To: Mechanical design
Subject: Kick-off, heavy six-axis robot

We need a floor-mounted, six-axis industrial robot arm for line builders who equip car-part plants and foundries. Their gripped loads have outgrown our medium robots, and they now lift them with hoists and two people. We expect to build 300 a year. It sells in the middle of the market: cost matters, but a stopped line costs the customer more than a slightly dearer robot.

What it must do:
- Carry 210 kg at the tool flange, gripper included, with 2.79 m reach from the base's vertical axis to the wrist centre.
- Bring the wrist centre as near as 1.3 m to that axis at 0.6 m above the floor, and up to 2.7 m high.
- Serve the full circle with no dead sector.
- Move the three main axes at 80°/s or more, the first two wrist axes at 100°/s and the flange at 170°/s.
- Roll the wrist and the flange at least 300° each way, and bend the wrist 100° each way.
- Last 1.5 million full swings of the main arm.

What it must fit:
- Tools to ISO 9409-1-160-6-M10.
- A floor area of 1.1 by 0.85 m for the foot, and a mass under 1,500 kg.
- A forklift with tines 100 mm wide and 40 mm thick.
- 400 V three-phase supply, from a cabinet that stands apart.
- An exchanged robot must stand where the last one stood.

Surroundings are 5 to 40 °C, with dust, weld spatter and coolant mist. Under ISO 10218-1, every axis must hold its load when power fails, and the three main axes need mechanical stops.

Processes and suppliers are open.

**Design reasoning**

**What 210 kg at full reach asks of the shoulder**

I split the reach into 350 mm from the base axis to the shoulder, an 1,150 mm lower arm, and a forearm 1,260 mm long whose axis lies 275 mm above the elbow. In line that gives 350 + 1,150 + √(1,260² + 275²) = 2,790 mm.

With the arm stretched forward, the shoulder (J2) carries:
- payload, 2,060 N × 2.69 m = 5,540 Nm
- wrist, 110 kg at 2.4 m = 2,590 Nm
- elbow and forearm, 310 kg at 1.4 m = 4,260 Nm
- lower arm, 170 kg at 0.5 m = 830 Nm

The sum is about 13,200 Nm. The link masses and their centres are estimates until parts are weighed. The elbow (J3) holds about 5,200 Nm with the forearm about level.

**Carrying the arm's weight without a giant motor**

Through a 192:1 reducer at 80% efficiency, 13,200 Nm needs 86 Nm at the motor. A 7.5 kW servo gives 48 Nm. A counterweight that takes 8,000 Nm on a 0.5 m lever would weigh 1,630 kg, more than the whole robot may.

So a spring balancer swings in a cradle behind the shoulder and pulls on a pin 250 mm behind J2. Two nested coils give 61 N/mm together. The pull grows from 17 kN with the arm upright to 32 kN at the forward stop, where its lever is 247 mm: 8,000 Nm. The hardest place for the drive is then 35° forward, with 6,450 Nm left, or about 42 Nm at the motor.

**Elbow: its own drive, not a linkage**

A parallelogram could keep the elbow's motor at the shoulder. But the nearest point asks for about 45° between arm and forearm, and full reach for 180°. Over those 135° the linkage comes within 22.5° of dead centre at each end, where it keeps only 0.38 of its lever. I put a 7.5 kW motor, like those of J1 and J2, and a second 192:1 reducer in the elbow. They weigh 92 kg and cost the shoulder about 1,040 Nm. A 5.5 kW motor would save 7.5 kg, but it can hold only 35 × 192 × 0.8 = 5,380 Nm. A load centred more than a few centimetres ahead of the flange, as with most grippers, asks for more. The 7.5 kW motor holds 48 × 192 × 0.8 = 7,370 Nm.

The lower arm is one curved casting on one side of both joints. Both reducers bolt to it on the bench. At its 240 by 168 mm waist, with 11 mm walls, the full 13,200 Nm would bend it at about 24 MPa, so stiffness governs.

**Three wrist drives through one tube**

Three 13.5 kg motors out at the wrist would add 40.5 kg × 9.81 × 1.2 m = 480 Nm at the elbow. Its motor could hold that, but the J3 reducer, already over its rating, would keep only (5,200 / 5,680)^(10/3) = 0.75 of its life, and the motors' cables would have to twist with the wrist.

The 3 kW motors therefore sit on top of the elbow, almost centred over its axis. Two spur pairs (50:90 teeth) and a direct coupling drive two tubes and a shaft, one inside another. Mitre gears take the motion round the bend. No cable crosses the wrist. The price is a coupled wrist: turning J4 also turns J5 and J6, and the controller must correct for it.

The forearm is a Ø160 tube with an 11 mm wall. About 3,400 Nm near its root gives 19 MPa.

**Torque and speed, axis by axis**

| Axis | Motor | Ratio | Rated torque | Speed |
|---|---|---|---|---|
| J1 | 48 Nm | 37 × 92/20 = 170 | 3,136 Nm | 100°/s |
| J2 | 48 Nm | 192 | 4,900 Nm and balancer | 90°/s |
| J3 | 48 Nm | 192 | 4,900 Nm | 93°/s |
| J4 | 14.3 Nm | 79 × 1.8 = 142 | 1,000 Nm | 120°/s |
| J5 | 14.3 Nm | 78 × 1.8 = 140 | 1,000 Nm | 120°/s |
| J6 | 14.3 Nm | 89 | 600 Nm | 190°/s |

J1 turns about 3,900 kg·m² at full reach. At its peak 7,840 Nm it reaches speed in 3,900 × 1.75 / 7,840 = 0.9 s. With the wrist bent square, the payload loads J4 or J5 with 2,060 N × 0.257 m = 530 Nm, plus the fork's own weight.

All reducers are bought cycloidal units with main bearings inside, so links bolt straight to them. All motors have spring-applied brakes and absolute encoders.

**Stopping beyond a full turn**

A fixed J1 stop would cost the width of dog and post: 69 mm at 262 mm radius, or 15° of the circle. Instead the turntable's dog pushes a slider along a bar against a rubber ring, which allows 186° each way. J2 stops backward on two buffers and forward on a ring inside the balancer. J3 has a post between two dogs.

**Castings for 300 a year**

Ten pieces, from base to rod end, are sand-cast ductile iron. At this volume patterns are affordable, and cores form the hollow arms, harness ways and fork tunnels that a weldment would need many plates for. The shapes carry draft and 3 mm of stock on the main machined faces.

Gears are 16MnCr5, hobbed or milled, case-hardened and ground. Drive shafts are 42CrMo4 bar or tube with hobbed splines. Most other round steel parts are turned; covers are laser cut. Gaskets are narrow bands, so that thin covers can squeeze them.

**Cables and grease**

Twelve motor and encoder cables rise through a 70 mm tube in J1. A free loop below spreads 185° of twist over 1.3 m. Further loops pass J2 and J3. Two sockets at the rear of the base lead to the cabinet, and a hatch opens over the encoder battery.

The elbow gearbox is an oil bath. The other gear rooms hold grease, with an inlet and an outlet, and lip seals part them.

**Building and servicing it**

1. J1 reducer, collar and turntable go on the base.
2. The lower arm arrives with the J2 and J3 reducers and is screwed on from the motor's side.
3. The balancer, closed in a press, is pinned in.
4. Elbow, gear wheels, forearm and tubes follow, then the wrist on its splines.
5. Wrist motors, harness and connector plate come last.

The wrist motors come off rearward without opening the wrist. Each takes its axis's brake along, so wrist and tool must be propped first. The balancer holds J2's forward stop, so the arm must be propped before it is removed. Even with the arm upright its springs pull 17 kN, so a split spacer under the rod end must hold the rod out before any pin is drawn. This is still missed: the model has no such spacer yet. Before release it must be sized for the springs' pull, given a face to bear on, since the rod end's shank shows only its corners beside the rod, and tried on the first robot.

**Check against the brief**

- Payload 210 kg: met with its centre near the flange face, where the motors of J2 and J3 give 42 and 34 of their 48 Nm. Centred 200 mm ahead of the face, the load adds 2,060 N × 0.2 m = 410 Nm, and the motors of J2 and J3 give 45 and 37 of their 48 Nm. J4 or J5 then carries 940 of its 1,000 Nm before the fork's own weight. How far ahead the load may lie, for the wrist and the reducers' life, has to be worked out.
- Reach 2.79 m: met to the rounding, with 2,785 mm at J2's limit of 85° forward.
- Near point: met, with J3 57° below square of the 78° allowed. Height: met, 3.06 m.
- Full circle: met, ±185°.
- Speeds: met by the gearing, 90°/s on the slowest main axis, 120 and 190°/s at the wrist. The three large motors, rated at 1,500 rpm, run near 3,000 rpm for this, and the wrist motors, whose 3 kW and 14.3 Nm mean 2,000 rpm, near 2,800. Top speed is therefore short-time duty; with the full payload it is to be tested.
- Wrist travel: met, ±360°, ±120° and ±360°.
- 1.5 million swings: to be tested. The outer spring reaches about 770 MPa, close to its fatigue limit, and the spring maker must confirm it.
- Tool face: met, six M10 threads on a 160 mm circle, a 100 mm recess and a 10 mm pin hole.
- Foot: met, 950 by 730 mm.
- Mass: the planning figure is 1,250 kg; the link estimates add up to about 1,370 kg. The latter is only 9% under 1,500 kg, so the limit isn't shown to be met. The links' masses must be worked out from the model before release; to be weighed.
- Forklift: met. Beside the reducer's drum each tunnel is clear for 110 by 80 mm.
- Supply: met, 400 V from a separate cabinet.
- Exchange: two reamed 20 mm holes in the foot take locating pins in the floor; repeatability to be tested.
- Dust, spatter, mist and temperature: to be tested.
- Brakes on all axes and stops on three: provided; holding and impact to be tested. J1's stop is too weak as drawn: at full reach and speed it meets ½ × 3,900 × 1.75² = 6,000 J, or 500 kN over its ring's 12 mm. It needs a damper with a longer stroke, and a dog, slider, bar and ears to suit; J2's and J3's buffers need the same sum.
- Cost: not costed.

The main trade-off is reducer life. J2 and J3 see up to 6,450 and 5,200 Nm against a 4,900 Nm rating for 6,000 h at 15 rpm. They keep that life only at mean speeds of about 6 and 12 rpm. Under holding torque alone, that still covers the brief's 1.5 million swings: there and back over J2's 140° they come to 1.17 million turns, and 6,000 h at 6 rpm is 2.16 million. Starting and braking add to the torque. Over 1.17 million turns J2's reducer bears a mean of 4,900 × (5.4 / 1.17)^0.3 = 7,750 Nm; the mean over a real swing is still to be worked out. Harder use would call for larger reducers, at more weight on the arm.

design.py (build123d, millimetres) builds the pieces and their assembly, and ends with product, the parts list, where each made piece names the folder of its shop programs. Its other words: bodies: what moves as one, the first standing still; joins: how the copies of a body hold; joints: a tree, each at 0 in the pose drawn; stops: copies that meet at the end of a range; loops: pins that close a linkage; couples: gears, screws, belts and cables; springs: their two ends; cables: drawn only; order: each copy with the way it comes from, and how far; show: about six seconds of the product at work; stands: false if it is held, hung or bolted down; mounted: what a wall, door or bench holds; carries: the load of its use; yearly: how many are made in a year; spec: the ratings, loads, sizes and flows of such a product; drives: what moves each axis; tools: tool points with their payload. Part 1 of 4:

FILE: design.py
"""Six-axis handling robot, 210 kg payload, 2.79 m reach, with a spring balancer."""

from functools import cache
from math import acos, atan2, copysign, cos, degrees, hypot, pi, radians, sin, sqrt, tan
from typing import NamedTuple

from build123d import *


# ---------------------------------------------------------------- kinds of feature

CENTRE = ((0, 0),)
LEAD_IN = 0.5  # chamfer on shaft ends, spigots and seats, and on the cut edges that a hand meets
O_RING_LEAD = (2.5, 20)  # length and angle of a bore's lead-in for an O-ring, ISO 3601-2
DRAFT = 1.2  # on cast faces that the pattern forms
PRESSURE_ANGLE = radians(20)
DRILL_CONE = 1 / tan(radians(59))  # depth of a drill's point, by its radius
# Metric screws: pitch, tap drill, clearance hole, ISO 4762 head, its socket, counterbore
METRIC = {
    3: (0.5, 2.5, 3.4, 5.5, 2.5, 6.5),
    4: (0.7, 3.3, 4.5, 7, 3, 8),
    5: (0.8, 4.2, 5.5, 8.5, 4, 10),
    6: (1, 5, 6.6, 10, 5, 11),
    8: (1.25, 6.8, 9, 13, 6, 15),
    10: (1.5, 8.5, 11, 16, 8, 18),
    12: (1.75, 10.2, 13.5, 18, 10, 20),
    16: (2, 14, 17.5, 24, 14, 26),
    20: (2.5, 17.5, 22, 30, 17, 33),
    27: (2, 25, 30, 40, 19, 43),
}
# A spigot centres each joint, so its dowel only clocks it: a diamond pin, whose head bears on two lands and has 0.2 mm each way along the radius
BIG_DOWEL, SMALL_DOWEL = (10, 26), (6, 18)  # as long as its two blind holes, whose cones hold it captive
DOWEL_LAND, DOWEL_WAIST, DOWEL_NOSE = 0.2, 0.8, (0.5, 2)  # widths by the diameter; the lead-in's width and length
BALL_WASHER = (10.5, 21, 1)  # DIN 6319 C for M10: bore, outside, rim
HOLE_CAP = (22, 3.5)  # shuts such a screw's counterbore, flush with the face


def polar(radius, angle):
    return radius * cos(radians(angle)), radius * sin(radians(angle))


def slope(length):
    """What the draft comes to over a length."""
    return length * tan(radians(DRAFT))


def bolt_circle(d, count, first=0):
    return tuple(polar(d / 2, first + 360 * k / count) for k in range(count))


def three_groups(d, *angles):
    """Holes grouped between a reducer's three crankshafts."""
    return tuple(polar(d / 2, 120 * k + a) for k in range(3) for a in angles)


def on_x(y=0, z=0):
    return Plane((0, y, z), x_dir=(0, 1, 0), z_dir=(1, 0, 0))


def on_y(x=0, z=0):
    return Plane((x, 0, z), x_dir=(1, 0, 0), z_dir=(0, 1, 0))


def on_z(x=0, y=0, turn=0):
    return Plane((x, y, 0), x_dir=(*polar(1, turn), 0), z_dir=(0, 0, 1))


def radial(frame, angle, z):
    """A frame on another's axis, which looks outward at an angle."""
    return Plane(frame.offset(z).origin, x_dir=frame.z_dir, z_dir=frame.from_local_coords((*polar(1, angle), 0)) - frame.origin)


class Seat(NamedTuple):
    """A machined round recess, from top to floor along its frame's axis."""

    frame: Plane
    d: float
    top: float
    floor: float
    cored: float = 0  # diameter that is open before this cut
    mouth: float | None = None  # where a fit has its lead-in
    spots: tuple = CENTRE
    sealed: bool = False  # an O-ring passes its mouth

    @property
    def lead_in(self):
        """Width and length."""
        return (O_RING_LEAD[0] * tan(radians(O_RING_LEAD[1])), O_RING_LEAD[0]) if self.sealed else (LEAD_IN, LEAD_IN)


class Flat(NamedTuple):
    """A machined face, between two corners in its frame."""

    frame: Plane
    low: tuple
    high: tuple
    top: float
    floor: float


class EdgeBreak(NamedTuple):
    """A chamfer round the outside of the face that a seat or a flat leaves."""

    of: Seat | Flat

    def outline(self, part):
        floor = self.of.frame.offset(self.of.floor)
        level = [face for face in part.faces().filter_by(floor) if abs(floor.to_local_coords(face.center()).Z) < 0.01]
        return max(level, key=lambda face: face.area).outer_wire()


class Holes(NamedTuple):
    """Drilled holes, at full diameter from top to bottom; tapped, or reamed."""

    frame: Plane
    spots: tuple
    d: float
    top: float
    bottom: float
    tap: int = 0
    thread: float = 0
    reamed: bool = False
    countersunk: bool = False


class Bolts(NamedTuple):
    """A set of cap screws: heads bear at seat, threads begin at face."""

    size: int
    length: int
    spots: tuple
    seat: float
    face: float

    @property
    def way(self):
        return copysign(1, self.face - self.seat)

    def clear(self, frame=Plane.XY):
        return Holes(frame, self.spots, METRIC[self.size][2], self.seat, self.face)

    def sunk(self, top, frame=Plane.XY):
        return Seat(frame, METRIC[self.size][5], top, self.seat, spots=self.spots)

    def coned(self, top, frame):
        """Drilled counterbores, whose cones take spherical washers."""
        return Holes(frame, self.spots, HOLE_CAP[0], top, self.seat + self.way * (BALL_WASHER[2] - DRILL_CONE / 2))

    def tapped(self, frame=Plane.XY, through=None):
        pitch, drill = METRIC[self.size][:2]
        thread = self.length - abs(self.face - self.seat) + 2 * pitch
        bottom = self.face + self.way * (thread + 3 * pitch) if through is None else through
        return Holes(frame, self.spots, drill, self.face, bottom, self.size, thread)

    @property
    def dowel(self):
        return BIG_DOWEL if self.size >= 12 else SMALL_DOWEL

    def dowelled(self, side, frame=Plane.XY):
        """The hole for the joint's dowel, between its first two screws: in the tapped piece (1) or the other (-1)."""
        (d, length), middle = self.dowel, (Vector(self.spots[0]) + Vector(self.spots[1])).normalized() * hypot(*self.spots[0])
        return Holes(frame, ((middle.X, middle.Y),), d, self.face, self.face + side * self.way * length / 2, reamed=True)

    def places(self, frame):
        return [frame * Pos(*spot, self.seat) * Rot(90 + 90 * self.way, 0, 0) for spot in self.spots]


class Turned(NamedTuple):
    """A round piece along z: steps of (diameter, where the step ends), outside and inside."""

    start: float
    outside: tuple
    inside: tuple = ()
    groove: tuple = ()  # for a circlip, an O-ring or a set screw: diameter, from, to
    crown: tuple = ()  # (radius, z) of a mitre gear's cones, after the last step
    relief: tuple = ()  # a groove in the bore, into which a keyway runs out: diameter, from, to
    funnel: tuple = ()  # a long lead-in at the bore's start: diameter, length

    @property
    def end(self):
        return (self.crown or self.outside)[-1][1]

    def line(self, inside=False):
        """The outer or inner contour as (radius, z), with a lead-in on every edge."""
        steps, out = (self.inside, -1) if inside else (self.outside, 1)
        if not steps:
            return [(0, self.start), (0, self.end)]
        points, z = [], self.start
        for k, (d, end) in enumerate(steps):
            first = k == 0 or out * (d - steps[k - 1][0]) > 2 * LEAD_IN
            last = out * (d - steps[k + 1][0]) > 2 * LEAD_IN if k + 1 < len(steps) else inside or not self.crown
            points += [(d / 2 - out * LEAD_IN, z), (d / 2, z + LEAD_IN)] if d and first else [(d / 2, z)]
            points += [(d / 2, end - LEAD_IN), (d / 2 - out * LEAD_IN, end)] if d and last else [(d / 2, end)]
            z = end
        if inside and self.funnel:
            points[:2] = (self.funnel[0] / 2, self.start), (steps[0][0] / 2, self.start + self.funnel[1])
        return points if inside else points + list(self.crown)


class Teeth(NamedTuple):
    """Involute teeth of a gear or a spline."""

    module: float
    count: float
    backlash: float = 0.05

    @property
    def radius(self):
        return self.module * self.count / 2

    @property
    def tip(self):
        return self.module * (self.count + 2)

    @property
    def relief(self):
        """The neck into which the hob runs out."""
        return self.module * (self.count - 2.5) - 0.2

    @property
    def bore(self):
        """The hole that a hub has before this spline is broached."""
        return self.module * (self.count - 2) + 0.2

    def half_angle(self, r):
        """Half a tooth's thickness at radius r, in degrees."""
        roll = acos(min(self.radius * cos(PRESSURE_ANGLE) / r, 1))
        at_pitch = (pi * self.module / 2 - self.backlash) / (2 * self.radius)
        return degrees(at_pitch + tan(PRESSURE_ANGLE) - PRESSURE_ANGLE - tan(roll) + roll)


class Mitre(NamedTuple):
    """Straight bevel teeth on a 45 degree cone, with its apex at the origin and the gear below."""

    module: float
    count: int
    toe: float  # the flat front face
    addendum: float = 2.25
    dedendum: float = 2.85

    def on_back_cone(self, height, across=0):
        radius = self.module * self.count / 2
        return Vector(radius + height / sqrt(2), across, -radius + height / sqrt(2))

    @property
    def back(self):
        return -(self.module * self.count / 2 + 5)

    @property
    def crown(self):
        tip = self.on_back_cone(self.addendum)
        return (self.module * self.count + self.back, self.back), (tip.X, tip.Z), (tip.X * self.toe / tip.Z, self.toe)

    def flank(self, side):
        """Root, pitch point and tip of one flank of the gap on +x, on the back cone."""
        spur = Teeth(self.module, self.count * sqrt(2), 0.07)
        radii = (spur.radius - self.dedendum, spur.radius, spur.radius + self.addendum + 0.5)
        points = [polar(r, 180 / spur.count - spur.half_angle(r)) for r in radii]
        return [self.on_back_cone(u - spur.radius, side * v) for u, v in points]


class Shaft(NamedTuple):
    """A shaft end with a DIN 6885 key."""

    d: float
    key: float  # width
    proud: float  # of the key over the shaft

    @property
    def keyway(self):
        return self.d / 2 + self.proud + 0.3


class Servo(NamedTuple):
    """An AC servo motor with brake and encoder: flange face on z = 0, shaft along +z, sockets on +x."""

    frame: float
    length: float
    flange: float
    pilot: float
    shaft: Shaft
    shaft_end: float
    bolts: Bolts
    end_screw: Bolts
    power_plug: int = 40  # its thread
    socket_y: tuple = (24, -24)

    @property
    def sockets(self):
        """Where the power plug and the encoder plug sit."""
        return [Plane((self.frame / 2, y, z - self.length), x_dir=(0, 0, 1), z_dir=(1, 0, 0)) for y, z in zip(self.socket_y, (75, 30))]


class Reducer(NamedTuple):
    """A bought cycloidal reducer with its main bearings, along its joint's axis; all but J1's have their own lip seal."""

    case: Turned
    carrier: Turned
    input: Turned
    case_bolts: Bolts
    carrier_bolts: Bolts
    ratio: float  # of the input, against the link that carries its drive
    o_ring: float  # bore of the O-ring in the carrier's face


# ---------------------------------------------------------------- axes and pose

J2_X, J2_Z = 350, 625
ARM_LENGTH = 1150
FOREARM_OFFSET = 275
FOREARM_LENGTH = 1260
FLANGE_FACE = 257  # from the wrist centre
SWING, LEAN, RISE = 7, 25, 29  # J1 on the base; lower arm back from upright; forearm above level
PAYLOAD = 210
# Where the buffers are met, one degree past the controller's limits: J1 each way, J2 back and forward from upright, J3 up and down from square
J1_STOP, J2_STOPS, J3_STOPS = 186, (-56, 86), (-106, 79)

STOCK = 3  # machining stock on castings
K6, M6, PRESS, SLIP, SPIGOT = 0.011, 0.012, 0.04, -0.07, -0.1  # on a shaft: bearing seat, dowel, press fit, sliding fit, spigot over 150 mm
# A bearing's ring is tight if it turns under the load; otherwise it slides
N7, H7, G6 = -0.02, 0.015, -0.012  # tight bore, sliding bore, sliding shaft

# Ball bearings, the rod end's spherical roller bearing and the trunnions' spherical plain bearing: bore, outside, width
BEARINGS = {
    "6003": (17, 35, 10), "6010": (50, 80, 16), "6203": (17, 40, 12), "6817": (85, 110, 13), "6820": (100, 125, 13),
    "6905": (25, 42, 9), "6910": (50, 72, 12), "6911": (55, 80, 13), "6915": (75, 105, 16), "22207": (35, 72, 28), "GE30": (30, 47, 22),
}
# Radial shaft seals, DIN 3760, that part the wrist drive's rooms: shaft, bore, width
SEALS = {
    "J5 wheel": (50, 72, 7), "Wheel gap": (48, 65, 10), "J4 wheel": (75, 95, 10), "J4 input": (80, 100, 10),
    "J5 tube": (35, 55, 8), "J5 drive": (55, 72, 8), "J6 drive": (25, 38, 7),
}
# Behind each mitre gear lies a shim, picked to set its mesh, and under its circlip another, picked to take up the end play: outside by bore
SHIM, SHIMS = 0.5, {14: 20, 15: 21, 17: 24, 19: 26, 25: 32, 50: 62, 55: 63}
BUFFER = (40, 15)  # polyurethane stop buffer on an M8 stud
BUFFER_STUD = Bolts(8, 27, CENTRE, 0, -BUFFER[1])  # from the face that is struck
# DIN 471 circlips by shaft: groove, thickness, outside
CIRCLIPS = {15: (14.3, 1, 19), 17: (16.2, 1, 21), 25: (23.9, 1.2, 30), 50: (47, 2, 57)}
O_RING_CORD, O_RING_GROOVE = 3, (3.7, 2.4)  # width and depth
# Each gasket is a narrow band with an eye round each screw, so that its thin cover squeezes it between the screws too
GASKET, GASKET_FITTED, GASKET_BAND, GASKET_EYE, GASKET_CORNER = 2, 1.5, 4, 16, 2
SET_SCREW = (8, 16)


def spigot_groove(d, face):
    """The groove for an O-ring on a spigot that ends at a flange's face."""
    return d - 5, face - 7.5, face - 7.5 + O_RING_GROOVE[0]


# ---------------------------------------------------------------- motors

SHAFT_SHOULDER = 10  # in front of the flange
BIG_MOTOR = Servo(180, 380, 18, 114.3, Shaft(35, 10, 3), 79, Bolts(12, 35, bolt_circle(200, 4, 45), -18, 0), Bolts(12, 40, CENTRE, 98, 79))
WRIST_MOTOR = Servo(130, 280, 12, 110, Shaft(22, 6, 2.5), 55, Bolts(8, 25, bolt_circle(145, 4, 45), -12, 0), Bolts(8, 20, CENTRE, 59, 55), 28, (-20, -20))
SIGNAL_PLUG = 23  # its thread
PLUG_HEIGHT, PLUG_REACH = 28, 36
PLUG_SWIVELS = (0, 0, 0, 40, -40, -40)  # of each motor's encoder plug

# ---------------------------------------------------------------- base and J1 (z from the floor)

FOOT = (950, 730, 32)
FOOT_CORNER = 105
FLOOR_BOLTS = tuple((sx * x, sy * y) for sx in (1, -1) for sy in (1, -1) for x, y in ((425, 225), (335, 315)))  # M20
FLOOR_PINS = ((425, 150), (-425, -150))  # 20 mm, so that an exchanged robot stands where the last one did
FOOT_RELIEF, FOOT_RELIEF_X = (118, 256, 18), 399  # under each end of the foot, which so stands on its bolts' corners
BASE_TOP, BASE_WALL = 200, 15
BASE_CONE = (355, 255)  # radius on the foot and at the top
SADDLE = (275, 135, 192)  # cross member: half width on the foot and at its top, height
TUNNEL_Y, TUNNEL_Z, BASE_DRUM = (130, 348), (98, 178), 476  # fork tunnels, round the reducer's drum
TRUNK = (-400, 230, 160)  # connector box: rear face, width, height
PANEL_Z, PANEL = 97, (224, 118, 6)
PANEL_BOLTS = Bolts(5, 12, tuple((y, z) for y in (-105, 105) for z in (-45, 45)), TRUNK[0] - PANEL[2], TRUNK[0])
SOCKET_Z, SOCKET_HOLE = (-27, 27), (112, 35)  # two size 24B bulkhead housings
SOCKET_BOLTS = Bolts(4, 10, tuple((y, z + dz) for z in SOCKET_Z for y in (-65, 65) for dz in (-16, 16)), PANEL_BOLTS.seat - 5, PANEL_BOLTS.seat)
BOARD, BOARD_Z, BOARD_GAP = (176, 50, 1.6), 23, 45  # encoder battery board, behind the signal socket
BOARD_HOLES = ((-82, -17), (-82, 17), (82, -17), (82, 17), (-26, -20), (26, -20))
BOARD_CELL, CELL_HOLDER_HOLES = (-51, 5), 16.95
BOARD_INLET, BOARD_OUTLETS = (0, SOCKET_Z[1] - BOARD_Z), tuple((x, -14) for x in (-65, -43, -11, 11, 43, 65))
EARTH_STUD, EARTH_LUG, EARTH_WASHER = (86, -30), (6.4, 12, 1.2), (6.4, 11, 0.7)
EARTH_BOLT = Bolts(6, 8, CENTRE, EARTH_LUG[2] + EARTH_WASHER[2], 0)
HATCH_X, HATCH_Z, HATCH, HATCH_HOLE = -342, 162, (104, 196, 3), (72, 160)  # over the cell, the board's plugs and the earth screw
HATCH_BOLTS = Bolts(5, 12, tuple((x, y) for x in (-44, 44) for y in (-89, 0, 89)), HATCH_Z + GASKET_FITTED + HATCH[2], HATCH_Z)

COLLAR_D, COLLAR_TOP, COLLAR_BORE, NOTCH = 468, 268, 356, 30
J1 = Reducer(  # hollow, RV-320C size
    Turned(105, ((390 + SPIGOT, BASE_TOP), (452 + SPIGOT, 228)), ((80.1, 123), (350, 228))),
    Turned(124, ((350 + SPIGOT, 274),), ((140.1, 274),)),
    Turned(124, ((140, 280),), ((86, 275), (96, 280))),
    Bolts(16, 70, bolt_circle(426, 16, 4), 242, BASE_TOP),
    Bolts(16, 80, bolt_circle(270, 14)[2:-1], 330, 274),
    37, 335,
)
COLLAR_O_RING, TUBE_O_RING, SCREW_O_RING = 387, 84, 19  # bores
J1_SEAL, TUBE_SEAL = (350, 380, 16), (80, 100, 10)
CABLE_TUBE = Turned(97, ((124, J1.case.start), (80, 345)), ((70, 345),))
GROMMET = Turned(-10, ((70.4, 0), (80, 4)), ((64, 4),))  # in each end of the tube
TUBE_BOLTS = Bolts(6, 16, bolt_circle(106, 4, 45), CABLE_TUBE.start, J1.case.start)
COLLAR_JOINT = J1.case_bolts._replace(face=J1.case.end)
J1_ZERO = polar(222, 105.25)  # a gauge pin drops through the turntable into the collar
# J1 turns more than once round, so the turntable's dog drags a slider along a bar, against the buffer at either end
STOP_ANGLE, STOP_R, STOP_Z, STOP_BAR_D, DOG_D = 127.75, 262, 246, 25, 44
SLIDER, SLIDER_TOP = (44, 25), 279  # width, thickness
STOP_RING, STOP_EAR, STOP_SHELF = (STOP_BAR_D - 0.4, 40, 12), (25, 290, 266), 222  # ear: thickness, outer face, top
SLIDER_TRAVEL = polar(STOP_R, J1_STOP - 180)[1] + (DOG_D + SLIDER[1]) / 2
STOP_GAP = SLIDER_TRAVEL + SLIDER[1] / 2 + STOP_RING[2]  # from the middle to each ear
STOP_END = STOP_GAP + STOP_EAR[0]
J1_PINION_TEETH, J1_GEAR_TEETH = Teeth(2.5, 20), Teeth(2.5, 92)
J1_GEAR_FACE = (J1.input.end, 305)
J1_GEAR = Turned(276, ((96 + SLIP, J1_GEAR_FACE[0]), (J1_GEAR_TEETH.tip, J1_GEAR_FACE[1]), (106, 312), (100 + K6, 324)), ((86, 324),))
J1_GEAR_BOLTS = Bolts(8, 30, bolt_circle(124, 6), 296, J1.input.end)
J1_MOTOR_ANGLE, J1_MOTOR_Z = 70, 410
J1_MOTOR_AT = polar(J1_PINION_TEETH.radius + J1_GEAR_TEETH.radius, J1_MOTOR_ANGLE)
J1_PINION_FACE = (104, 130)
J1_PINION = Turned(
    SHAFT_SHOULDER, ((J1_PINION_TEETH.tip, J1_PINION_FACE[1]),), ((BIG_MOTOR.shaft.d, 84), (0, 98), (20, J1_PINION_FACE[1])),
    (42, 86, J1_PINION_FACE[0]), relief=(44, 63, 69),
)

# ---------------------------------------------------------------- turntable and J2 (y across the robot)

NECK_D, NECK_Z, HULL_Z, HULL_FLOOR, FAR_RIM, HULL_EDGE = 396, 270, 282, 302, 355, 20
HULL_PLAN = ((-60, -297), (135, -275), (275, -197), (420, -62), (500, 5), (545, 90))  # from the near cheek round the bow
HULL_FAR = ((545, 128), (270, 128), (190, 205), (60, 262), (-100, 250), (-260, 150))
HULL_BOW = ((285, HULL_Z), (372, 316), (450, 398), (505, 500), (531, 600))
HULL_STERN = ((-90, HULL_Z), (-150, 298), (-198, 338))
HULL_RIM = ((470, 480), (417, 392), (350, 352), (280, 348), (150, 362), (55, 390), (-40, 434), (-156, 527), (-305, 644), (-432, 699))
SHOULDER_D, SHOULDER_Y, SHOULDER_BACK = 372, (-55, 130), 188
SHOULDER_WALL_Y, J2_MOTOR_Y = 40, 130
SHOULDER_LUG = (300, 862, 50)  # x, z, y
TRUNNION_X, TRUNNION_Z, CHEEK_END = -450, 644, 58
BALANCER_Y, CRADLE_HALF, CHEEK, FAR_CHEEK_X = -112, 153, 32, -168
# The heel leads the balancer's pull, 16 kN on each cheek, from the far cheek into the neck
HEEL = ((-150, 276), (-90, 320), (-90, 368), (FAR_CHEEK_X + 2, 392, 70), (FAR_CHEEK_X + 2, 470), (-395, 585, 20), (-425, 545, 20), (-300, 330, 120), (-205, HULL_Z + 1), (-176, HULL_Z + 1))
HEEL_Y, HEEL_RIB, HEEL_RIB_Y = (56, 98), ((-190, 320), (-190, 384), (-150, 384), (-45, 346, 10), (-45, 320)), (33, 58)
# A ring wall stands over the J1 carrier, and the shoulder pedestal's walls run into it, the far one on to the motor's pedestal
RING_WALL = (153, 178, 374)  # radius inside and outside, top
PEDESTAL_FOOT = ((90, -156), (186, -72, 120), (300, -54), (300, -32), (212, -32, 14), (212, 108, 14), (270, 108), (262, 126), (186, 180), (60, 180))
PEDESTAL_FOOT_TOP, PEDESTAL_HAUNCH = 345, ((152, 340), (152, 374), (SHOULDER_BACK + 0.5, 470), (206, 470), (206, 340))
FAR_WEB, FAR_WEB_Y = ((100, 300), (100, 405), (150, 405), (158, 470), (186, 545), (206, 520), (206, 300)), (104, 129)
MOTOR_DECK = ((105, 62), (200, 62), (200, 129), (160, 178), (105, 178))
PEDESTAL_WINDOWS = (((228, 376, 18), (272, 376, 18), (268, 446, 16), (228, 470, 12)), ((340, 378, 6), (410, 436, 6), (346, 432, 6)))
J2_ZERO, J2_ZERO_LEAN = (-205, 25), -52  # with the arm leaning so, a gauge pin goes through its ear into the pedestal
CRADLE_PADS = ((-188, 385), (-78, 382))
J2 = Reducer(  # RV-500N size
    Turned(-104, ((284 + SPIGOT, -62), (325, -27), (280, 0)), ((250, 0),), spigot_groove(284, -62)),
    Turned(-106, ((250 + SPIGOT, 10),), ((44, 10),)),
    Turned(SHAFT_SHOULDER, ((56, 95), (32, 249)), ((BIG_MOTOR.shaft.d, 82), (13.5, 98), (20, 249))),
    Bolts(12, 55, bolt_circle(305, 24), -27, -62),
    Bolts(16, 55, three_groups(200, -30, -10, 10, 30), SHOULDER_WALL_Y, 10),
    -192, 228,
)
MOTOR_FLANGE = Turned(98, ((250 + SPIGOT, 110), (296, J2_MOTOR_Y)), ((70, 123), (BIG_MOTOR.pilot, J2_MOTOR_Y)), spigot_groove(250, 110))
MOTOR_FLANGE_BOLTS = Bolts(10, 25, bolt_circle(272, 8, 22.5), 119, 110)

# ---------------------------------------------------------------- lower arm (z from J2 to J3)

HUB_R, HEAD_R, ARM_WALL, ARM_EDGE = 182, 166, 11, 10
ARM_REAR = ((-190, 130), (-197, 312), (-218, 510), (-220, 700), (-194, 885), (-170, 1030))
ARM_FRONT = ((148, 115), (80, 240), (42, 360), (22, 500), (16, 655), (30, 795), (64, 915), (118, 1025))
ARM_OUTER = ((-165, -200), (-205, 0), (-245, 150), (-272, 300), (-288, 600), (-280, 900), (-267, 1050), (-254, 1150), (-222, 1380))  # y, z
ARM_WAIST_Y = -120
HUB_RECESS = ((165, 0), (144, 82), (98, 170), (26, 252), (-58, 280), (-138, 222), (-170, 112), (-165, 0))  # at HUB_MOUTH_Y
HUB_FLOOR = ((165, 0), (143, 82), (90, 150), (20, 188), (-55, 192), (-122, 160), (-163, 88), (-165, 0))
HEAD_RECESS = ((-146, 1150), (-143, 1070), (-105, 988), (-15, 965), (82, 1022), (132, 1090), (146, 1150))
HEAD_FLOOR = ((-213, 940), (-182, 1320))  # y, z
HUB_MOUTH_Y, HUB_RING_Y, HUB_DISH_Y, HUB_DISH_D, HUB_EYE, HUB_RIB = -285, -157, -137, 300, (120, 84), 15
ARM_PADS = (((-92, 375), 15), ((-82, 865), -3))  # middle, slant
ARM_PAD = (125, 48, 12)
ARM_WINDOWS, ARM_WINDOW = ((-85, 410), (-82, 860)), (170, 104)  # core prints and harness ways, on the inner side
HUB_PLUG = polar(170, 103)
ZERO_LUG_ANGLE, ZERO_LUG_R = 34, 202
EAR, EAR_R, EAR_Y, EAR_GAP, EAR_PIN_D = (-250, -15), 48, (-166, -70), 42, 45
EAR_CHEEKS = ((BALANCER_Y - EAR_GAP / 2, EAR_Y[0]), (BALANCER_Y + EAR_GAP / 2, EAR_Y[1]))
ARM_PARTING = EAR_CHEEKS[0][0]
# Behind the head stands a post with a buffer on each side, between two dogs on the elbow
POST_ANGLE, POST_R, POST_Y, POST = 188, 200, -88, 48
J3 = Reducer(  # RV-500N size
    Turned(-150, ((284 + SPIGOT, -108), (325, -73), (280, -46)), ((250, -46),), spigot_groove(284, -108)),
    Turned(-152, ((250 + SPIGOT, -36),), ((44, -80), (60, -36))),
    Turned(SHAFT_SHOULDER, ((56, 95), (32, 185)), ((BIG_MOTOR.shaft.d, 82), (13.5, 98), (20, 185))),
    Bolts(12, 55, bolt_circle(305, 24), -73, -108),
    Bolts(16, 65, bolt_circle(200, 12), 2, -36),
    -192, 140,
)

# ---------------------------------------------------------------- elbow and forearm (x along the forearm, from J3)

ELBOW_R, ELBOW_Y, J3_MOTOR_Y = 178, (-103, 125), 20
ELBOW_RIB_ANGLE, ELBOW_RIB_Y = -56, (-22, 10)  # under the belly
ELBOW_POCKET = ((184, -292, 6), (210, -250, 30), (226, -122, 10), (114, -122, 8), (178, -210, 60))
GEARBOX_X, GEARBOX_HALF, GEARBOX_Z, GEAR_ROOM_X = (127, 267), 200, (-21, 117), (151, 222)
PINION_TEETH, WHEEL_TEETH = Teeth(2, 50), Teeth(2, 90)
J4_MOTOR_ANGLE, J5_MOTOR_ANGLE = 160, 20
WRIST_MOTORS = (*(polar(PINION_TEETH.radius + WHEEL_TEETH.radius, a) for a in (J4_MOTOR_ANGLE, J5_MOTOR_ANGLE)), (0, 0))
J4_SPLINE, J5_SPLINE, J6_SPLINE = Teeth(1.5, 38, 0.03), Teeth(1.25, 26, 0.03), Teeth(1, 15, 0.03)
SPLINE_LENGTH, HUB_LENGTH, SPLINE_LEAD = 16, 30, (1.5, 2.5)  # the lead-in's width and length
NECK_END = HUB_LENGTH + 0.75  # of the neck for the hob, whose shoulders leave each long shaft 1.5 mm of float
J4_PINION = Turned(SHAFT_SHOULDER, ((42, 64), (PINION_TEETH.tip, 86)), ((WRIST_MOTOR.shaft.d, 56), (31, 86)))
J5_PINION = Turned(SHAFT_SHOULDER, ((42, 34), (PINION_TEETH.tip, 56)), ((WRIST_MOTOR.shaft.d, 56),))
# The J4 wheel runs in a boss behind the forearm's spigot: a floating 6817 next to its teeth, and a 6915 that takes the thrust
REAR_BEARING_X, FRONT_BEARING_X = (220, 233), (271, 287)
J4_WHEEL = Turned(
    194, ((WHEEL_TEETH.tip, 212), (92, REAR_BEARING_X[0]), (85 + K6, REAR_BEARING_X[1]), (82, FRONT_BEARING_X[0]), (75 + K6, 300)),
    ((72 + H7, 206), (65, 218), (63, 270), (J4_SPLINE.bore, 300)),
)
J5_WHEEL = Turned(134, ((50 + K6, 161), (58, 163), (WHEEL_TEETH.tip, 182), (56, 194), (50 + K6, 206), (48, 252)), ((40, 222), (J5_SPLINE.bore, 252)))
# A wave spring behind the 6010 takes up the tolerances of both wheels' bearings: bore, outside, fitted height
WAVE_SPRING, WAVE_SPRING_X = (71, 79, 3), 142
J6_COUPLING = Turned(GEARBOX_X[0] + SHAFT_SHOULDER, ((36, 217),), ((WRIST_MOTOR.shaft.d, 187), (J6_SPLINE.bore, 217)), relief=(29, 166, 171))
J4_TUBE, J5_TUBE, J6_SHAFT = (270, 862, 48), (222, 1008, 25), (187, 1190, 0)  # from, to, bore
SEAL_LAND = (J5_SPLINE.tip - 0.1, 958, 974)  # on the J5 tube, hardened and plunge-ground: diameter, from, to
# The oil-filled steady bush, in the J5 tube's front end, lifts the J6 shaft's whirling speed from 2,100 to 4,300 rpm
STEADY_BUSH = Turned(
    J5_TUBE[1] - 20, ((J5_TUBE[2] - 0.2, J5_TUBE[1]), (29, J5_TUBE[1] + 3)), ((J6_SPLINE.tip + 0.08, J5_TUBE[1] + 3),), funnel=(23, 7),
)
ROOT_D, ROOT_X, SPIGOT_D, SPIGOT_X = 250, 299, 190, 255
WHEEL_BOSS_D, WHEEL_BOSS_X = 140, REAR_BEARING_X[0]
ROOT_GROOVE = spigot_groove(SPIGOT_D, GEARBOX_X[1])
TUBE_D, TUBE_WALL, BELL_D, BELL_X = 160, 11, 240, (725, 855, 915)
BULKHEAD_X = (834, 848)  # shuts the J4 reducer's grease room
FOREARM_BOSSES, BOSS_TOP = (392, 672), 132  # for a tool's hoses
EYE_BOSS = (240, 178)  # for a lifting eye: x, top
FOREARM_BOLTS = Bolts(10, 35, bolt_circle(220, 16), 285, GEARBOX_X[1])
J4 = Reducer(  # hollow
    Turned(860, ((200 + SPIGOT, BELL_X[2]), (BELL_D, 940), (206, 950)), ((150, 868), (170.1, 950)), spigot_groove(200, BELL_X[2])),
    Turned(869, ((170, 951), (200 + SPIGOT, 975)), ((84.1, 939.9), (90.1, 950.1), (84.1, 975))),
    Turned(832, ((80, 860), (84, 940), (90, 950), (84, 970)), ((J4_SPLINE.bore, 962), (55, 970))),
    Bolts(8, 40, bolt_circle(222, 32), 940, BELL_X[2]),
    Bolts(10, 80, three_groups(180, -24, -8, 8, 24), 1039, 975),
    79, 140,
)


def gearbox_top(y):
    return GEARBOX_Z[1] + slope(GEARBOX_HALF - y)


# ---------------------------------------------------------------- wrist (from its centre)

DRUM_D, DRUM_X, WRIST_NECK_D, WRIST_HEAD_X, WRIST_HEAD_R = 220, (-303, -206), 146, -115, 72
WRIST_Y, WRIST_FLARE_R = (-68, 77), 112
FORK_GAP, FORK_BRIDGE_X, NEAR_CHEEK_Y, FAR_CHEEK_Y, FAR_CHEEK_R, NOSE_D = 80, 140, -135, 124, 118, 200
COVER_R, COVER_END, COVER_THICK = 72, (170, 62, 190), 4  # end: x and half width of its corners, x of its tip
BIG_MITRE, SMALL_MITRE = Mitre(2.5, 32, -31), Mitre(2.5, 20, -19.5)
SPUR_TEETH, IDLER_TEETH, SPUR_Y = Teeth(2, 25), Teeth(2, 50), (-128, -114)
IDLER_X = SPUR_TEETH.radius + IDLER_TEETH.radius
CROSS_X = 2 * IDLER_X


def clip_groove(shaft, against):
    """The DIN 471 groove for a circlip that bears on a face at z = against."""
    return CIRCLIPS[shaft][0], against - CIRCLIPS[shaft][1] - 0.1, against


# A spacer spreads the J6 drive bevel's two bearings against the overhung mesh. Both of their rings turn under the load,
# so both are tight: they are C4, and go into the J5 drive bevel while it is at 100 degrees C
BEVEL_GAP = (-79, -49)
BEVEL_SPACER = Turned(BEVEL_GAP[0], ((30, BEVEL_GAP[1]),), ((25 - SLIP, BEVEL_GAP[1]),))
BEVEL_FLOOR = BEVEL_SPACER.start - BEARINGS["6905"][2]
BEVEL_TAIL = J6_SHAFT[1] - FOREARM_LENGTH - HUB_LENGTH
J5_DRIVE_BEVEL = Turned(
    -282, ((50 + K6, -256), (53, -84), (55 + K6, SHIM - 58), (62, BIG_MITRE.back)),
    ((J5_SPLINE.bore, BEVEL_TAIL), (38, BEVEL_FLOOR), (42 + N7, BIG_MITRE.toe)), clip_groove(50, -276 - SHIM), BIG_MITRE.crown,
)
BROACH_WAY = Holes(Plane.XY, CENTRE, 36, BIG_MITRE.toe, J5_DRIVE_BEVEL.start + HUB_LENGTH + 2)  # lets its spline's broach pass right through
BEVEL_CAP = (19, 6)  # shuts the J6 drive bevel's bore
J6_DRIVE_BEVEL = Turned(
    BEVEL_TAIL, ((25 + K6, SHIM - 40), (30, SMALL_MITRE.back)),
    ((J6_SPLINE.bore, SMALL_MITRE.toe - BEVEL_CAP[1]), (BEVEL_CAP[0], SMALL_MITRE.toe)), clip_groove(25, BEVEL_FLOOR - SHIM), SMALL_MITRE.crown,
)
J6_BROACH_WAY = Holes(Plane.XY, CENTRE, 18, SMALL_MITRE.toe, BEVEL_TAIL + HUB_LENGTH + 2)
SPUR_SEAT, SPUR_KEY_Z, KEY_LENGTH = Shaft(15, 5, 2), -119, 14
CROSS_SHAFT = Turned(-132, ((SPUR_SEAT.d - 0.02, SHIM - 110), (17 + K6, SHIM - 40), (22, SMALL_MITRE.back)), (), clip_groove(15, SPUR_Y[0] - SHIM), SMALL_MITRE.crown)
J5_INPUT, J6_INPUT = Shaft(19, 6, 2.5), Shaft(14, 5, 2)
J5_BEVEL = Turned(SHIM - 54, ((40, BIG_MITRE.back),), ((J5_INPUT.d, BIG_MITRE.toe),), (), BIG_MITRE.crown)
J6_BEVEL = Turned(-37, ((28, SMALL_MITRE.back),), ((J6_INPUT.d, SMALL_MITRE.toe),), (), SMALL_MITRE.crown)
J5_END_SCREW, J6_END_SCREW = Bolts(8, 20, CENTRE, 28, 32), Bolts(5, 12, CENTRE, 167.5, 170.5)
CARTRIDGE = Turned(-277, ((130, -267), (96 + SLIP, -215), (90, -58)), ((80 + H7, -260), (72, -71), (80 + H7, -58)))
CARTRIDGE_BOLTS = Bolts(6, 20, bolt_circle(114, 4, 45), CARTRIDGE.start, -267)
CROSS_BORES = ((35 + H7, -100), (30, -50), (35 + H7, -40))
WRIST_TRUNNION = Turned(-110, ((85 + K6, WRIST_Y[0]), (56 + SLIP, -40)), CROSS_BORES)
WRIST_TRUNNION_BOLTS = Bolts(6, 45, bolt_circle(69, 6), -103, WRIST_Y[0])
CROSS_SLEEVE = Turned(-112, ((62, -106), (56 + SLIP, -40)), CROSS_BORES)
SUPPORT_Y, J5_SEAL = -95, (85, 100, 9)
SPUR_GEAR = Turned(SPUR_Y[0], ((SPUR_TEETH.tip, SPUR_Y[1]), (22, -110)), ((SPUR_SEAT.d, -110),))
IDLER = Turned(SPUR_Y[0], ((IDLER_TEETH.tip, SPUR_Y[1]),), ((40 + N7, -116), (35, SPUR_Y[1])))
IDLER_PIN = Turned(-132, ((17 + G6, -116), (22, -109), (16.03, -82)), (), clip_groove(17, SPUR_Y[0]))  # held between its shoulder and the cover
SPUR_ROOM, J5_ROOM_R = ((0, 0, 59), (IDLER_X, 0, 55), (CROSS_X, 0, 34)), 105.5  # under the covers
GEAR_COVER_BOLTS = Bolts(5, 12, tuple((x, side * z) for x, z in ((-43, 48), (55, 62), (165, 50)) for side in (1, -1)), NEAR_CHEEK_Y - GASKET_FITTED - COVER_THICK, NEAR_CHEEK_Y)
ROUND_COVER_BOLTS = Bolts(5, 12, bolt_circle(223, 6, 30), FAR_CHEEK_Y + GASKET_FITTED + COVER_THICK, FAR_CHEEK_Y)
J5 = Reducer(  # it has no dowels, since it is lined up on the bearing in the other cheek
    Turned(64, ((176 + SPIGOT, 100), (208, 114)), ((160, 114),), spigot_groove(176, 100)),
    Turned(56, ((160 + SPIGOT, 116),), ((40.1, 116),)),
    Turned(32, ((J5_INPUT.d - 0.02, 54), (40, 116))),
    Bolts(8, 25, bolt_circle(192, 16), 114, 100),
    Bolts(10, 65, three_groups(134, -20, 0, 20), 106, 56),
    -78, 148,
)
J6 = Reducer(
    Turned(185, ((150 + SPIGOT, 195), (194, 212), (160, 223)), ((30.1, 195), (140.1, 223)), spigot_groove(150, 195)),
    Turned(196, ((140 + SLIP, 238),), ((30.1, 238),)),
    Turned(170.5, ((J6_INPUT.d - 0.02, CROSS_X - J6_BEVEL.start + SHIM), (30, 234))),
    Bolts(8, 30, bolt_circle(176, 20, 9), 212, 195),
    Bolts(8, 25, three_groups(120, -30, -10, 10, 30), 248, 238),
    89, 80,
)
# Tool flange to ISO 9409-1-160-6-M10
TOOL_FLANGE = Turned(225, ((200, FLANGE_FACE),), ((140, J6.carrier.end), (0, 249), (100, FLANGE_FACE)))
TOOL_CIRCLE = 160

# ---------------------------------------------------------------- balancer (z from the trunnions along the rod)

BARREL_D, BARREL_WALL, BARREL_Z, BARREL_HEAD = 264, 10, (-315, 378), 335
BARREL_PADS = ((-1, -150), (-1, 215), (1, -70), (1, 215))  # side, place
PLATE, PLATE_CORNER, PLATE_FRONT = 266, 30, 400
PLATE_BOLTS = Bolts(10, 40, tuple((sx * u, sy * v) for sx in (1, -1) for sy in (1, -1) for u, v in ((114, 86), (86, 114))), 389, BARREL_Z[1] - 8)
# Each trunnion has a spherical plain bearing to ISO 12240-1, which follows its pin as the cradle's cheek bends
TRUNNION_BOSS, TRUNNION_BOSS_D, TRUNNION_SEAT, TRUNNION_HEAD = 150, 80, 56, (64, 5)
PIVOT_BALL, PIVOT_RACE, PIVOT_Y, PIVOT_RECESS = 40.7, 18, 140.5, 42  # its sphere, its outer ring's width, its middle, and the bore behind it
PIVOT_FACES, CRADLE_OUT = tuple(PIVOT_Y + side * BEARINGS["GE30"][2] / 2 for side in (-1, 1)), CRADLE_HALF + CHEEK
TRUNNION_PIN = Turned(
    PIVOT_FACES[0],
    ((BEARINGS["GE30"][0] + G6, PIVOT_FACES[1] + 0.2), (TRUNNION_SEAT + PRESS, CRADLE_OUT - TRUNNION_HEAD[1]), (TRUNNION_HEAD[0] - 0.4, CRADLE_OUT)),
)
# The ear pin's cap clamps the bearing against the pin's shoulder; the pin finds the rod's line, and a set screw locks it there
EYE_BEARING_Y = (BALANCER_Y - BEARINGS["22207"][2] / 2, BALANCER_Y + BEARINGS["22207"][2] / 2)
EAR_BOLT = Bolts(10, 90, CENTRE, EAR_Y[0] + 11, EAR_Y[1] - 6)
EAR_PIN = Turned(EAR_Y[0], ((EAR_PIN_D + 2 * G6, EYE_BEARING_Y[0]), (35 + G6, EAR_BOLT.face - 1)), ((METRIC[10][5], EAR_BOLT.seat), (0, EAR_BOLT.face - 1)))
EAR_CAP = Turned(EYE_BEARING_Y[1], ((EAR_PIN_D + 2 * G6, EAR_Y[1] + 6),), ((35 + H7, EAR_BOLT.face), (0, EAR_Y[1] + 6)))
ROD_D, ROD_THREAD, PISTON_Z = 40, (27, 34), -231
ROD_END, ROD_END_NECK = (94, 36, 42), 92  # eye, thickness, width of the shank
# The rod is ground under size, so that it is 40 f7 over its chrome; its painted end is thinner still, and passes the bushes
ROD_GROUND, ROD_PAINTED, BUSH_SEAT = ROD_D - 0.08, (39.6, 100), 44
ROD_BUSH, ROD_WIPER, ROD_BUFFER = (ROD_D + 0.08, BUSH_SEAT + 0.07, 40), (ROD_D, 50, 5), (ROD_D - 1, 80, 25)  # the bushes are ISO 3547
PLATE_DISH, PLATE_BORE = 124, 84
# Outside, wire, active coils, free length, hand: 61 N/mm together, 17 kN at dead centre and 32 kN at the forward stop.
# They are hot-coiled from ground 51CrV4 bar, peened and preset, to EN 13906-1 for two million full strokes
SPRINGS = ((236, 25, 12, 975, "right"), (178, 20, 14.5, 855, "left"))
SPRING_PILOTS, SPRING_STEP = tuple(outside - 2 * wire - 2 for outside, wire, *_ in SPRINGS), 10
SPRING_SEATS = tuple((PISTON_Z + k * SPRING_STEP, BARREL_Z[1] - k * SPRING_STEP) for k in range(3))
PISTON = Turned(
    PISTON_Z - 16, ((226, PISTON_Z), (SPRING_PILOTS[0], SPRING_SEATS[1][0]), (SPRING_PILOTS[1], SPRING_SEATS[2][0])),
    ((22, PISTON_Z + 4), (ROD_D + 0.05, SPRING_SEATS[2][0])),
)
PISTON_BOLT = Bolts(20, 60, CENTRE, PISTON.start, PISTON_Z + 4)
GUIDE_SEAT = (58, 300, 345)  # diameter, from, to
SPRING_SEAT = Turned(
    GUIDE_SEAT[1],
    ((84, SPRING_SEATS[2][1]), (SPRING_PILOTS[1], SPRING_SEATS[1][1]), (SPRING_PILOTS[0], BARREL_Z[1]), (PLATE_BORE + 2 * PRESS, PLATE_FRONT), (54, PLATE_FRONT + 8)),
    ((GUIDE_SEAT[0], GUIDE_SEAT[2]), (ROD_WIPER[1], GUIDE_SEAT[2] + ROD_WIPER[2]), (ROD_D + 2, PLATE_FRONT + 8)),
)


def ear_at(lean):
    """The middle of the rod's eye, with the lower arm leaning so far forward."""
    return (Pos(J2_X, 0, J2_Z) * Rot(0, lean, 0) * Pos(EAR[0], BALANCER_Y, EAR[1])).position


def rod_reach(lean):
    return hypot(ear_at(lean).X - TRUNNION_X, ear_at(lean).Z - TRUNNION_Z)


PIN_AT, ROD_REACH = ear_at(-LEAN), rod_reach(-LEAN)
ROD_TRAVEL = rod_reach(J2_STOPS[1]) - ROD_REACH
ROD_SHOULDER = ROD_REACH - ROD_END_NECK
ROD = Turned(
    PISTON_BOLT.face, ((ROD_GROUND, ROD_SHOULDER - ROD_PAINTED[1]), (ROD_PAINTED[0], ROD_SHOULDER), (ROD_THREAD[0], ROD_SHOULDER + ROD_THREAD[1])),
    groove=(24, ROD_SHOULDER, ROD_SHOULDER + 5),
)
# The guide tube has a bush in each end, and its rear end meets the rod's buffer as J2's forward stop.
# Its front bore is H7 once the spring seat's press fit has closed it
GUIDE_END = PISTON.end + ROD_BUFFER[2] + ROD_TRAVEL
GUIDE_TUBE = Turned(
    GUIDE_END, ((60, GUIDE_SEAT[1] - 2), (GUIDE_SEAT[0] + PRESS, GUIDE_SEAT[2])),
    ((BUSH_SEAT + H7, GUIDE_END + ROD_BUSH[2]), (42, GUIDE_SEAT[2] - ROD_BUSH[2]), (BUSH_SEAT + H7 + PRESS / 2, GUIDE_SEAT[2])),
)
BARREL_CAP = (110, 3)
CAP_BOLTS = Bolts(5, 12, bolt_circle(94, 4, 45), BARREL_Z[0] - BARREL_CAP[1], BARREL_Z[0])

# ---------------------------------------------------------------- where the links stand

BASE = Rot(0, 0, -SWING)
ARM = Pos(J2_X, 0, J2_Z) * Rot(0, -LEAN, 0)
FOREARM = Pos((ARM * Pos(0, 0, ARM_LENGTH)).position) * Rot(0, -RISE, 0) * Pos(0, 0, FOREARM_OFFSET)
WRIST = FOREARM * Pos(FOREARM_LENGTH, 0, 0)
BALANCER = Pos(TRUNNION_X, BALANCER_Y, TRUNNION_Z) * Rot(0, degrees(atan2(PIN_AT.X - TRUNNION_X, PIN_AT.Z - TRUNNION_Z)), 0)

J2_AXIS = on_y(J2_X, J2_Z)  # in the turntable
J3_IN_ARM, J3_IN_ELBOW = on_y(0, ARM_LENGTH), on_y(0, -FOREARM_OFFSET)
J1_CARRIER = on_z(turn=J1_MOTOR_ANGLE)
J1_MOTOR = Plane((*J1_MOTOR_AT, J1_MOTOR_Z), x_dir=J1_CARRIER.x_dir, z_dir=(0, 0, -1))
J2_MOTOR = Plane((0, 0, J2_MOTOR_Y), x_dir=(0, 1, 0), z_dir=(0, 0, -1))  # in the motor flange
J3_MOTOR = Plane((0, J3_MOTOR_Y, -FOREARM_OFFSET), x_dir=(0, 0, -1), z_dir=(0, -1, 0))
WRIST_MOTOR_PLANES = tuple(Plane((GEARBOX_X[0], *at), x_dir=(0, 0, 1), z_dir=(1, 0, 0)) for at in WRIST_MOTORS)
J4_IN_WRIST = on_x().offset(-FOREARM_LENGTH)
PANEL_AXIS = on_x(0, PANEL_Z)
CLAMP_BORE, CLAMP_BOLT = 58, Bolts(6, 12, ((45, 0),), 3, 0)  # harness clamps, the loom along their y
BASE_CLAMP = Plane((-235, 63, TUNNEL_Z[0] - BASE_WALL), x_dir=(0, 1, 0), z_dir=(0, 0, -1))
SHOULDER_CLAMP = Plane((SHOULDER_BACK, 2, 495), x_dir=(0, 1, 0), z_dir=(-1, 0, 0))
ARM_CLAMPS = tuple(on_y(x - 11, z + inward).offset(-256) for (x, z), inward in zip(ARM_WINDOWS, (42, -42)))
ELBOW_CLAMP = Plane((150, 160, gearbox_top(160)), x_dir=(1, 0, 0), z_dir=(0, slope(1), 1))
HATCH_AXIS, BASE_EARTH = on_z(HATCH_X), on_z(-334, 66).offset(PANEL_Z - 52)
STOP_FRAME = on_z(turn=STOP_ANGLE)

STOP_AXIS = Plane((*polar(STOP_R, STOP_ANGLE), STOP_Z), x_dir=STOP_FRAME.x_dir, z_dir=-STOP_FRAME.y_dir)
# The faces of the buffers: under the ear's cheeks, and on the post, for raising and for lowering the forearm
J2_BUFFERS = tuple(on_z(ear_at(J2_STOPS[0]).X, sum(cheek) / 2).offset(ear_at(J2_STOPS[0]).Z - EAR_R) for cheek in EAR_CHEEKS)
POST_AT = Pos(0, 0, ARM_LENGTH) * Rot(0, -POST_ANGLE, 0) * Pos(POST_R, POST_Y, 0)
J3_BUFFERS = tuple(Plane(POST_AT * Rot(turn, 0, 0)).offset(POST / 2 + BUFFER[1]) for turn in (180, 0))
J3_DOGS = tuple(Plane(Pos(0, 0, -FOREARM_OFFSET) * Rot(0, -stop, 0) * Pos(0, 0, -ARM_LENGTH) * face.location) for stop, face in zip(J3_STOPS, J3_BUFFERS))

# ---------------------------------------------------------------- what is machined on each piece


def grease_port(frame, top, bottom, thread=14):
    return Holes(frame, CENTRE, METRIC[10][1], top, bottom, 10, thread)


def set_screw_hole(at, way, top, pin):
    """Tapped from a face at top, through to the bore of a pin whose middle is at."""
    return Holes(Plane(at, z_dir=way).offset(pin / 2), CENTRE, METRIC[SET_SCREW[0]][1], top - pin / 2, -7, SET_SCREW[0], top - pin / 2 + 4)


def zero_hole(frame, angle, z, r):
    """One of two holes side by side across a joint, which a gauge with two pins lines up at the joint's zero"""
    return Holes(radial(frame, angle, z), CENTRE, 6, r + 0.5, r - 8, reamed=True)


def trunnion_seats(side):
    """For the pin's head, and for its shank."""
    axis, outside = on_y(TRUNNION_X, TRUNNION_Z), BALANCER_Y + side * CRADLE_OUT
    under = outside - side * TRUNNION_HEAD[1]
    return Seat(axis, TRUNNION_HEAD[0], outside, under, mouth=outside), Seat(axis, TRUNNION_SEAT, under, outside - side * (CHEEK + 1), mouth=under)


TRUNNION_LOCKS = tuple(
    set_screw_hole((TRUNNION_X, BALANCER_Y + side * (CRADLE_HALF + CHEEK / 2), TRUNNION_Z), (-1, 0, 0), CHEEK_END + 1, TRUNNION_PIN.outside[1][0]) for side in (-1, 1)
)
EAR_LOCK = set_screw_hole((EAR[0], sum(EAR_CHEEKS[0]) / 2, EAR[1]), (-1, 0, 0), EAR_R + 1, EAR_PIN.outside[0][0])
BAR_LOCK = set_screw_hole(STOP_AXIS.offset((STOP_GAP + STOP_END) / 2).origin, STOP_AXIS.x_dir, STOP_EAR[1] - STOP_R, STOP_BAR_D)
SLEEVE_LOCK = set_screw_hole((CROSS_X, -93, 0), (0, 0, 1), 65, CROSS_SLEEVE.outside[1][0])
# Fresh grease goes in at one port of a room, and the old leaves by another: from the wrist also through the J5 reducer,
# and from the fork also through the J6 reducer to the flange. The gearbox is an oil bath, filled and drained by its two.
GREASE_PORTS = {
    "J1": grease_port(on_z(-20, -92), 333, 306),
    "J2": grease_port(on_z(0, -104), J2_MOTOR_Y, MOTOR_FLANGE.start),
    "J3": grease_port(radial(J3_IN_ARM, 190, -160), HEAD_R, 130),
    "gearbox": grease_port(on_z(190, 60), gearbox_top(54), 80),
    "wrist": grease_port(on_y(-100, 0), -77, -42),
    "fork": grease_port(on_y(CROSS_X, 0), FAR_CHEEK_Y, 26),
    "flange": grease_port(Plane.XY, 249, J6.carrier.end - 6),
    "J1 outlet": grease_port(radial(Plane.XY, 195, 236), COLLAR_D / 2, 184),
    "J2 outlet": grease_port(Plane((0, -113, 0), x_dir=(0, 1, 0), z_dir=(-1, 0, -2)), HUB_R + 0.5, 130),
    "J3 outlet": grease_port(radial(J3_IN_ARM, 260, -160), HEAD_R, 130),
    "gearbox outlet": grease_port(on_y(205, 26), GEARBOX_HALF, 175),
    "J4": grease_port(radial(on_x(), 270, BULKHEAD_X[1] + 6), BELL_D / 2 + 1, 88),
    "J4 outlet": grease_port(radial(on_x(), 70, -277), DRUM_D / 2, 62),
    "wrist outlet": grease_port(radial(on_x(), 70, -170), WRIST_NECK_D / 2, 54),
    "J5 outlet": grease_port(radial(on_y(), 236.25, 112), FAR_CHEEK_R, 98, 18),
    "fork outlet": grease_port(on_z(IDLER_X + 8, -123), 68, 46, 19),
}
FLOOR_SEATS = Seat(Plane.XY, 42, FOOT[2], FOOT[2] - 1.5, mouth=FOOT[2], spots=FLOOR_BOLTS)
FLOOR_HOLES = Holes(Plane.XY, FLOOR_BOLTS, 22, FLOOR_SEATS.floor, 0, countersunk=True)
HATCH_FACE = Flat(HATCH_AXIS, (-HATCH[0] / 2 - 2, -HATCH[1] / 2 - 2), (HATCH[0] / 2 + 2, HATCH[1] / 2 + 2), HATCH_Z + STOCK, HATCH_Z)
FOOT_FACE = Flat(Plane.XY, (-FOOT[0] / 2 - 2, -FOOT[1] / 2 - 2), (FOOT[0] / 2 + 2, FOOT[1] / 2 + 2), -STOCK, 0)
BASE_CUTS = (
    Seat(Plane.XY, 2 * BASE_CONE[1] + 6, BASE_TOP + STOCK, BASE_TOP, 384),
    Seat(Plane.XY, 390, BASE_TOP, 165, 384, BASE_TOP),
    J1.case_bolts.tapped(),
    J1.case_bolts.dowelled(1),
    Holes(Plane.XY, FLOOR_PINS, 20, 0, FOOT[2] + 2, reamed=True),
    PANEL_BOLTS.tapped(PANEL_AXIS),
    HATCH_FACE,
    EdgeBreak(HATCH_FACE),
    HATCH_BOLTS.tapped(HATCH_AXIS),
    EARTH_BOLT.tapped(BASE_EARTH),
    CLAMP_BOLT.tapped(BASE_CLAMP),
    FLOOR_HOLES,
    FOOT_FACE,
    EdgeBreak(FOOT_FACE),
)
COLLAR_CUTS = (
    Seat(Plane.XY, COLLAR_D + 4, BASE_TOP - STOCK, BASE_TOP + 0.5, 440),
    Seat(Plane.XY, 452, BASE_TOP, J1.case.end, COLLAR_BORE - 8, BASE_TOP + 0.5),
    Seat(Plane.XY, J1_SEAL[1], J1.case.end, J1.case.end + 2 * J1_SEAL[2], COLLAR_BORE - 8, J1.case.end),
    Seat(Plane.XY, COLLAR_BORE, J1.case.end + 2 * J1_SEAL[2], COLLAR_TOP + 0.5, COLLAR_BORE - 8),
    J1.case_bolts.clear()._replace(bottom=J1.case.end),
    COLLAR_JOINT.dowelled(-1),
    Flat(STOP_FRAME, (200, -STOP_END - 3), (STOP_EAR[1] + 3, STOP_END + 3), BASE_TOP - STOCK, BASE_TOP + 0.5),
    *(Holes(STOP_AXIS, CENTRE, STOP_BAR_D, side * (STOP_END + 1), side * (STOP_GAP - 3), reamed=True) for side in (1, -1)),
    BAR_LOCK,
    Holes(Plane.XY, (J1_ZERO,), 8, COLLAR_TOP, COLLAR_TOP - 12, reamed=True),
    GREASE_PORTS["J1 outlet"],
)
NECK_FACE = Seat(Plane.XY, NECK_D + 4, NECK_Z - STOCK, NECK_Z, 344)
TURNTABLE_CUTS = (
    NECK_FACE,
    EdgeBreak(NECK_FACE),
    Seat(Plane.XY, 350, NECK_Z, J1.carrier.end, 242, NECK_Z),
    Seat(Plane.XY, 125 + H7, 310, 325.3, 84, 310),
    Seat(Plane.XY, 118, 325.3, 327, 84),  # clears the bearing's inner ring
    Seat(Plane.XY, TUBE_SEAL[1], 327, 337, 84, 327),
    J1.carrier_bolts.sunk(334, J1_CARRIER),
    J1.carrier_bolts.clear(J1_CARRIER),
    J1.carrier_bolts.dowelled(-1, J1_CARRIER),
    Flat(J1_MOTOR, (-BIG_MOTOR.frame / 2 - 2,) * 2, (BIG_MOTOR.frame / 2 + 2,) * 2, -STOCK, 0),
    Seat(J1_MOTOR, BIG_MOTOR.pilot, 0, 7, 62, 0),
    BIG_MOTOR.bolts.tapped(J1_MOTOR),
    Seat(J2_AXIS, 250, 4, J2.carrier.end, 70, 4),
    Seat(J2_AXIS, 232, SHOULDER_WALL_Y + STOCK, SHOULDER_WALL_Y, 168),
    J2.carrier_bolts.clear(J2_AXIS),
    J2.carrier_bolts.dowelled(-1, J2_AXIS),
    Seat(J2_AXIS, 300, MOTOR_FLANGE_BOLTS.face + STOCK, MOTOR_FLANGE_BOLTS.face, 244),
    Seat(J2_AXIS, 250, MOTOR_FLANGE_BOLTS.face, MOTOR_FLANGE.start - 2, 244, MOTOR_FLANGE_BOLTS.face, sealed=True),
    MOTOR_FLANGE_BOLTS.tapped(J2_AXIS),
    *(seat for side in (-1, 1) for seat in trunnion_seats(side)),
    *(BUFFER_STUD.tapped(face) for face in J2_BUFFERS),
    Holes(Plane.XY, (J1_ZERO,), 8, HULL_Z, HULL_FLOOR + 4, reamed=True),
    Holes(Plane(Pos(J2_X, 0, J2_Z) * Rot(0, J2_ZERO_LEAN, 0) * on_y(*J2_ZERO).location), CENTRE, 10, SHOULDER_Y[0], SHOULDER_Y[0] + 14, reamed=True),
    *(Holes(on_y(*pad), ((0, 14), (0, -14)), METRIC[8][1], -309, -289, 8, 16) for pad in CRADLE_PADS),
    *TRUNNION_LOCKS,
    CLAMP_BOLT.tapped(SHOULDER_CLAMP, -19),
    GREASE_PORTS["J1"],
)
MOTOR_FLANGE_COUNTERBORES = MOTOR_FLANGE_BOLTS.sunk(J2_MOTOR_Y)._replace(mouth=J2_MOTOR_Y)
MOTOR_FLANGE_CUTS = (MOTOR_FLANGE_COUNTERBORES, MOTOR_FLANGE_BOLTS.clear(), BIG_MOTOR.bolts.tapped(J2_MOTOR), GREASE_PORTS["J2"])
J1_GEAR_CUTS = (J1_GEAR_BOLTS.sunk(J1_GEAR_FACE[1]), J1_GEAR_BOLTS.clear())
EAR_CAP_THREAD = Holes(Plane.XY, CENTRE, METRIC[10][1], EAR_CAP.end, EAR_BOLT.face - 6, 10, EAR_CAP.end - EAR_BOLT.face + 3)
EAR_HOLE = Holes(on_y(*EAR), CENTRE, EAR_PIN_D, EAR_Y[1], EAR_Y[0] - 2, reamed=True)
EAR_ZERO_HOLE = Holes(on_y(*J2_ZERO), CENTRE, 10, EAR_Y[1], EAR_Y[0] - 2, reamed=True)
LUG_HOLE = Holes(J3_IN_ARM, (polar(ZERO_LUG_R, -ZERO_LUG_ANGLE),), 14, ARM_PARTING, -255, reamed=True)
